Subject: Right-angle lug for 70 mm² cable

Hello,

We build compact battery and distribution cabinets. Our copper cables arrive square to the busbars, and there is no room to bend them. We need a 90 degree tubular cable lug: crimped on the cable for good, bolted to the bar, with the cable leaving parallel to the bolt. We use 100,000 a year.

The cable is stranded copper, 70 mm², IEC 60228 class 2, 10.7 mm across the bare conductor. Our crimping tools have hexagon dies 13 mm across flats and 5 mm wide, and we make two crimps per lug. The bars are flat tinned copper, 25 mm wide, with an 11 mm hole. The bolt is M10, tightened to 40 N·m over a thick flat washer (DIN 7349, 25 mm across) with a conical spring washer on top.

The lug must stay within the width of the bar, be no more than 50 mm long, and stand no more than 30 mm above the bar. We ship by weight, so please keep it under 45 g.

It carries 200 A all day and 8 kA for one second, and must not be the hot spot of the cable run. The cabinets stand in damp rooms, and the joint may reach 125 °C. The cable is cleated close by, which leaves up to 100 N of pull along the cable. The crimp must also pass a 4.2 kN pull test, with the lug held by its barrel.

We would like to pay no more than 5.50 dollars each. The work goes to a general metalworking shop. Its press takes only flat sheet, and its tube bender cannot go below a 24 mm radius.

Regards,
Purchasing, cabinet division

# The design

The lug has two joints and a corner between them. The crimp wants soft metal that flows. The bolted joint wants metal that doesn't sink under the washer. The corner has to be tight, because everything must fit in 50 mm of length and 30 mm of height.

**Turning the corner in 30 mm**

The obvious lug is a piece of tube, bent and pressed flat at one end. At the shop's 24 mm bend radius, the bend alone uses 24 of the 30 mm. At most 6 mm of straight barrel is left, and two crimps need 10 mm. The press can't flatten tube either. That route is out here, though a maker with tube dies should look at it again.

A tube brazed onto a sheet palm would fit. But it means two pieces to load, and a hidden joint in the current path to check, 100,000 times a year. That works against the price.

So the lug is one solid piece, and the question is how to get near its shape. Milling it from a block of 42.75 x 22 x 26.5 mm starts with 223 g of copper for a 38 g lug. Hot forging starts with a 16 mm rod 44 mm long, which is 79 g. About half of that still goes as flash and chips, but the volume pays for dies, so I forge.

**Copper that fills the die**

The material is copper ETP. Aluminium has about 60% of its conductivity, so it would need some 115 mm² of section. With the 70 mm² conductor that makes 185 mm², and a hexagon 13 mm across flats holds only 0.866 x 13² = 146 mm².

The same sum sets the barrel. The bore is 11.5 mm, the DIN 46235 size for this cable, which gives the strands 0.8 mm of play. With an outside of 15.5 mm the wall is 2 mm and its section 85 mm². Add the conductor and the die is 106% full, so the voids close and the excess flows along the barrel. A 1.5 mm wall would fill only 90% of it, and a 2.5 mm wall 123%.

The bore is 20 mm deep above the drill's point. A 45 degree entry cone of 1.2 mm gathers the strands and leaves 18.8 mm below it for two 5 mm crimps. The rim outside is rounded to 0.5 mm, so a 0.3 mm flat remains between the two and there is no knife edge. The floor is simply the point of a 118 degree drill, which stops and centres the conductor.

**A washer beside a barrel**

I measure from the centre of the bolt hole. The hole is 10.5 mm, the fine series for M10. The washer reaches 12.5 mm from its centre. I put the barrel's axis at 22.5 mm, so the barrel's face is at 14.75 mm and clears the washer by 2.25 mm. The blend at the barrel's foot has a 1 mm radius, which leaves 1.25 mm, enough for the play in both holes. A blend of more than 2.25 mm would lift the washer.

The palm is 22 mm wide, so it stays on the 25 mm bar with the play taken up. Its long edges are rounded by 1 mm, which leaves a flat seat 20 mm wide. The tip is a shallow arc, 12.5 mm from the hole, in line with the washer's rim.

At 40 N·m the bolt pulls about 40 / (0.2 x 0.010) = 20 kN. The washer bears on about 343 mm², so the pressure is 58 MPa. Soft copper yields at about 70 MPa. That is enough, but only with the thick 25 mm washer. A plain 20 mm one would press with 90 MPa and sink in.

The palm's thickness comes from the current. At 3.4 mm, the smallest full section, just in front of the barrel, is about 71 mm², a shade more than the cable's 70. Across the hole there is only 38 mm² of metal, but by then more than half of the contact face is behind it and has taken its share of the current. Going thicker costs weight: a 4.5 mm palm and a 2.5 mm barrel wall together would bring the lug to about 49 g.

**Closing the heel**

From 15 mm behind the hole the underside curves up on a 22 mm radius and meets the back of the barrel at about 46 degrees. A square heel would add about 3 g of copper that carries next to nothing. The curve can't climb much faster, because the drill point is above it: the floor is 1.6 mm thick at its thinnest. The palm's sides narrow from 9 mm behind the hole and run into the barrel, so no shoulder is left at the back.

**Through the shop**

The lug lies tilted between V-shaped dies, with its corner in the V, so palm and barrel both come free. The palm's sides have 2 degrees of draft between their rounds. The heating gas must hold no hydrogen, which embrittles this copper. Bore and bolt hole are drilled in one jig, which keeps them parallel. One cutter faces both sides of the palm in one clamping. The upper seat is faced to 13 mm behind the hole, short of the foot blend. Tumbling takes off the burrs and leaves about 0.2 mm of round at the hole. Last comes 5 to 8 µm of tin, inside the bore as well, against tarnish in damp rooms.

Nothing in this route hardens the copper afterwards. That suits the crimp and is the palm's weak side.

There is nothing to assemble, and only the forged blank is bought in. The fitter strips the cable, pushes it to the floor, turns the palm to suit the bar, crimps first at the palm end and then near the mouth, and bolts the lug down.

**Against the email**

- Length 50 mm: met, 42.75 mm.
- Height 30 mm: met, 26.5 mm.
- Within the 25 mm bar: met, 22 mm.
- Mass 45 g: met, about 38 g.
- 200 A and 8 kA: met for the metal, at 2.8 A/mm² and 113 A/mm² in the smallest full section, just under the cable's own figures at the nominal thickness. The heat of the two joints is to be tested; I estimate 0.8 W in all at 200 A.
- 13 mm dies, two crimps: the room is there; the crimp itself is to be tested.
- 40 N·m: met with the specified washer on dry threads, 58 MPa against 70. Greased threads, with a factor of about 0.15 in place of 0.2, would pull 27 kN and press with 78 MPa, so the palm would sink. The threads must be kept dry, or a lower torque set for greased ones before release.
- 100 N along the cable: met. The lever from the washer's rim is 10 mm, so 1,000 N·mm on a section modulus of 40.6 mm³ gives 25 MPa, against a yield of 70.
- 4.2 kN pull test: the barrel holds, at 50 MPa in the full wall and about 55 MPa where it is crimped, both below the 70 at which soft copper yields. The grip on the strands is to be tested.
- 125 °C and damp: copper and tin both stand it. How well the bolt keeps its preload is to be tested.
- 5.50 dollars: not costed. One piece, a forged blank, one drilling jig and one facing cut serve it.
- Shop limits: met for tube, with none bent or flattened. The blanks need a forging hammer or press, as the shop's own press takes only flat sheet. They therefore come from a drop forge, which has to be found before release, and their price, with a share of the dies, counts toward the 5.50 dollars.

Three weak spots remain. A sideways push at the mouth starts to bend the palm at about 70 x 40.6 / 24.8 = 115 N, so the cable must be shaped before bolting, and cleated. The washer can't be swapped for a smaller one. And the barrel suits the 13 mm die only; the larger DIN code 16 die would leave it loose, so the packing names the die: hexagon, 13 mm across flats.

design.py (build123d, millimetres) builds the pieces and their assembly, and ends with product, the parts list, where each made piece names the folder of its shop programs. Its other words: order: each copy with the way it comes from, and how far; stands: false if it is held, hung or bolted down; mounted: what a wall, door or bench holds; yearly: how many are made in a year; spec: the ratings, loads, sizes and flows of such a product; tools: tool points with their payload.

FILE: design.py
"""90 degree tubular cable lug of tinned copper, for 70 mm2 cable and an M10 bolt."""
from math import radians, tan

from build123d import *


# Palm. The origin is the middle of the bolt hole, on the contact face.
HOLE_D = 10.5  # M10, ISO 273 fine
HOLE_EDGE_R = 0.2  # tumbled
PALM_W = 22
PALM_T = 3.4
SEAT_X = 13  # faced this far for a thick washer DIN 7349 size 10, 25 across
TIP = 12.5  # hole to tip
TIP_R = 25
TIP_EDGE_R = 0.5
FOLD_R = 1  # the long edges
EDGE_DRAFT = 2  # between their rounds
TAPER_X = 9  # from here the palm narrows into the barrel
TAPER_R = 36
TAPER_ANGLE = 28

# Heel. Behind the washer's seat the palm curves up and closes the barrel.
HEEL_X = 15
HEEL_R = 22  # back and underside

# Barrel
BARREL_X = 22.5  # hole to barrel axis
BARREL_D = 15.5  # light series, for a hexagon die of 13 across flats
BORE_D = 11.5  # as in DIN 46235, for a 70 mm2 conductor of IEC 60228 class 2
HEIGHT = 26.5
FOOT_R = 1
ENTRY = 1.2  # 45 degree cone that gathers the strands
RIM_R = 0.5
BORE_DEPTH = 20  # at full diameter: room for two crimps 5 wide
FLOOR_ANGLE = 118  # the drill's point stops and centres the conductor

FLOOR_DEPTH = BORE_D / 2 / tan(radians(FLOOR_ANGLE / 2))
LENGTH = TIP + BARREL_X + BARREL_D / 2
TIP_CENTRE = TIP_R - TIP


def above_underside(lift):
    """All that lies more than `lift` above the underside of palm and heel."""
    with BuildPart() as room:
        with BuildSketch(Plane.XZ):
            with Locations((HEEL_X - LENGTH, HEEL_R)):
                SlotCenterToCenter(2 * LENGTH, 2 * (HEEL_R - lift))
        extrude(amount=PALM_W, both=True)
    return room.part


def outer_form():
    """Palm, heel and solid barrel, with their blends."""
    below = Plane.XY.offset(-PALM_T)
    with BuildPart() as form:
        # Palm: narrows and turns up toward the barrel, and ends inside it
        with BuildSketch(below):
            with BuildLine():
                side = Polyline((-2 * TIP, 0), (-2 * TIP, PALM_W / 2), (TAPER_X, PALM_W / 2))
                taper = JernArc(side @ 1, side % 1, TAPER_R, -TAPER_ANGLE)
                Line(taper @ 1, ((taper @ 1).X, 0))
                mirror(about=Plane.XZ)
            make_face()
        extrude(amount=HEIGHT)
        sides = [face for face in form.faces() if abs(face.center().Y) > FOLD_R]
        draft(sides, Plane.XY.offset(PALM_T - FOLD_R), -EDGE_DRAFT)
        add(above_underside(PALM_T), mode=Mode.SUBTRACT)
        fillet([edge for edge in form.edges(Select.NEW) if abs(edge.center().Y) > FOLD_R], FOLD_R)
        # Barrel, with the blend round its foot
        with BuildSketch(below):
            with Locations((BARREL_X, 0)):
                Circle(BARREL_D / 2)
        extrude(amount=PALM_T + HEIGHT)
        fillet([edge for edge in form.edges(Select.NEW) if edge.center().Z > 0], FOOT_R)
        # Contact face and heel
        add(above_underside(0), mode=Mode.INTERSECT)
        fillet([edge for edge in form.edges(Select.NEW) if edge.center().X > -TIP], FOLD_R)
        # Tip
        with BuildSketch(below):
            with Locations((TIP_CENTRE, 0)):
                Circle(TIP_R)
        extrude(amount=2 * HEIGHT, mode=Mode.INTERSECT)
        fillet(form.edges(Select.NEW), TIP_EDGE_R)
        # Rim
        fillet(form.edges().sort_by(Axis.Z)[-1], RIM_R)
    return form.part


def make_lug():
    with BuildPart() as lug:
        add(outer_form())
        # Bore and entry cone
        with BuildSketch(Plane.XZ):
            with Locations((BARREL_X, HEIGHT - BORE_DEPTH)):
                Polygon((0, -FLOOR_DEPTH), (BORE_D / 2, 0), (BORE_D / 2, BORE_DEPTH), (0, BORE_DEPTH), align=None)
        revolve(axis=Axis((BARREL_X, 0, 0), (0, 0, 1)), mode=Mode.SUBTRACT)
        chamfer(lug.edges().group_by(Axis.Z)[-1].sort_by(SortBy.LENGTH)[0], ENTRY)
        # Bolt hole
        Hole(HOLE_D / 2)
        fillet(lug.edges(Select.NEW).filter_by(GeomType.CIRCLE), HOLE_EDGE_R)
    return lug.part


if __name__ == "__main__":
    assembly = Compound(children=[
        Location((0, 0, 0)) * make_lug(),  # Lug-1
    ])

product = {
    "name": "90 degree tubular cable lug, 70 mm2, M10",
    "yearly": 100000,
    # Soft all through, where a palm pressed from tube is hardened by that work
    "pieces": {"Lug": {"folder": "lug", "material": "copper ETP", "finish": "tin"}},
    "order": [{"put": ["Lug-1"]}],
    "stands": False,
    # Bolted to a bar or stud with 40 Nm, a conical washer DIN 6796 on the thick one: 58 MPa on a seat that bears 70
    "mounted": ["Lug-1"],
    "spec": {
        "mates": [["Lug-1", "lug M10"]],
        # The nut is the installer's; the lug comes off with its cable and is cut from it
        "swap": {"pull": [0, 0, 1], "grip": "Lug-1", "release": "M10 nut", "live": False, "tools": True},
        # A bare lug has the volts of its gear, and the amps and kA (1 s) of its cable
        "volts": 1000, "amps": 200, "hz": 50, "ka": 8, "watts_lost": 0.8, "ip": 0,
        # The cleated cable's pull in service. The crimp's test pull of 4.2 kN loads the barrel alone
        "loads": [{"on": "Lug-1", "newtons": 100, "way": [0, 0, 1], "at": [BARREL_X, 0, HEIGHT]}],
        "size": [LENGTH, PALM_W, HEIGHT], "grams": 38,
    },
}
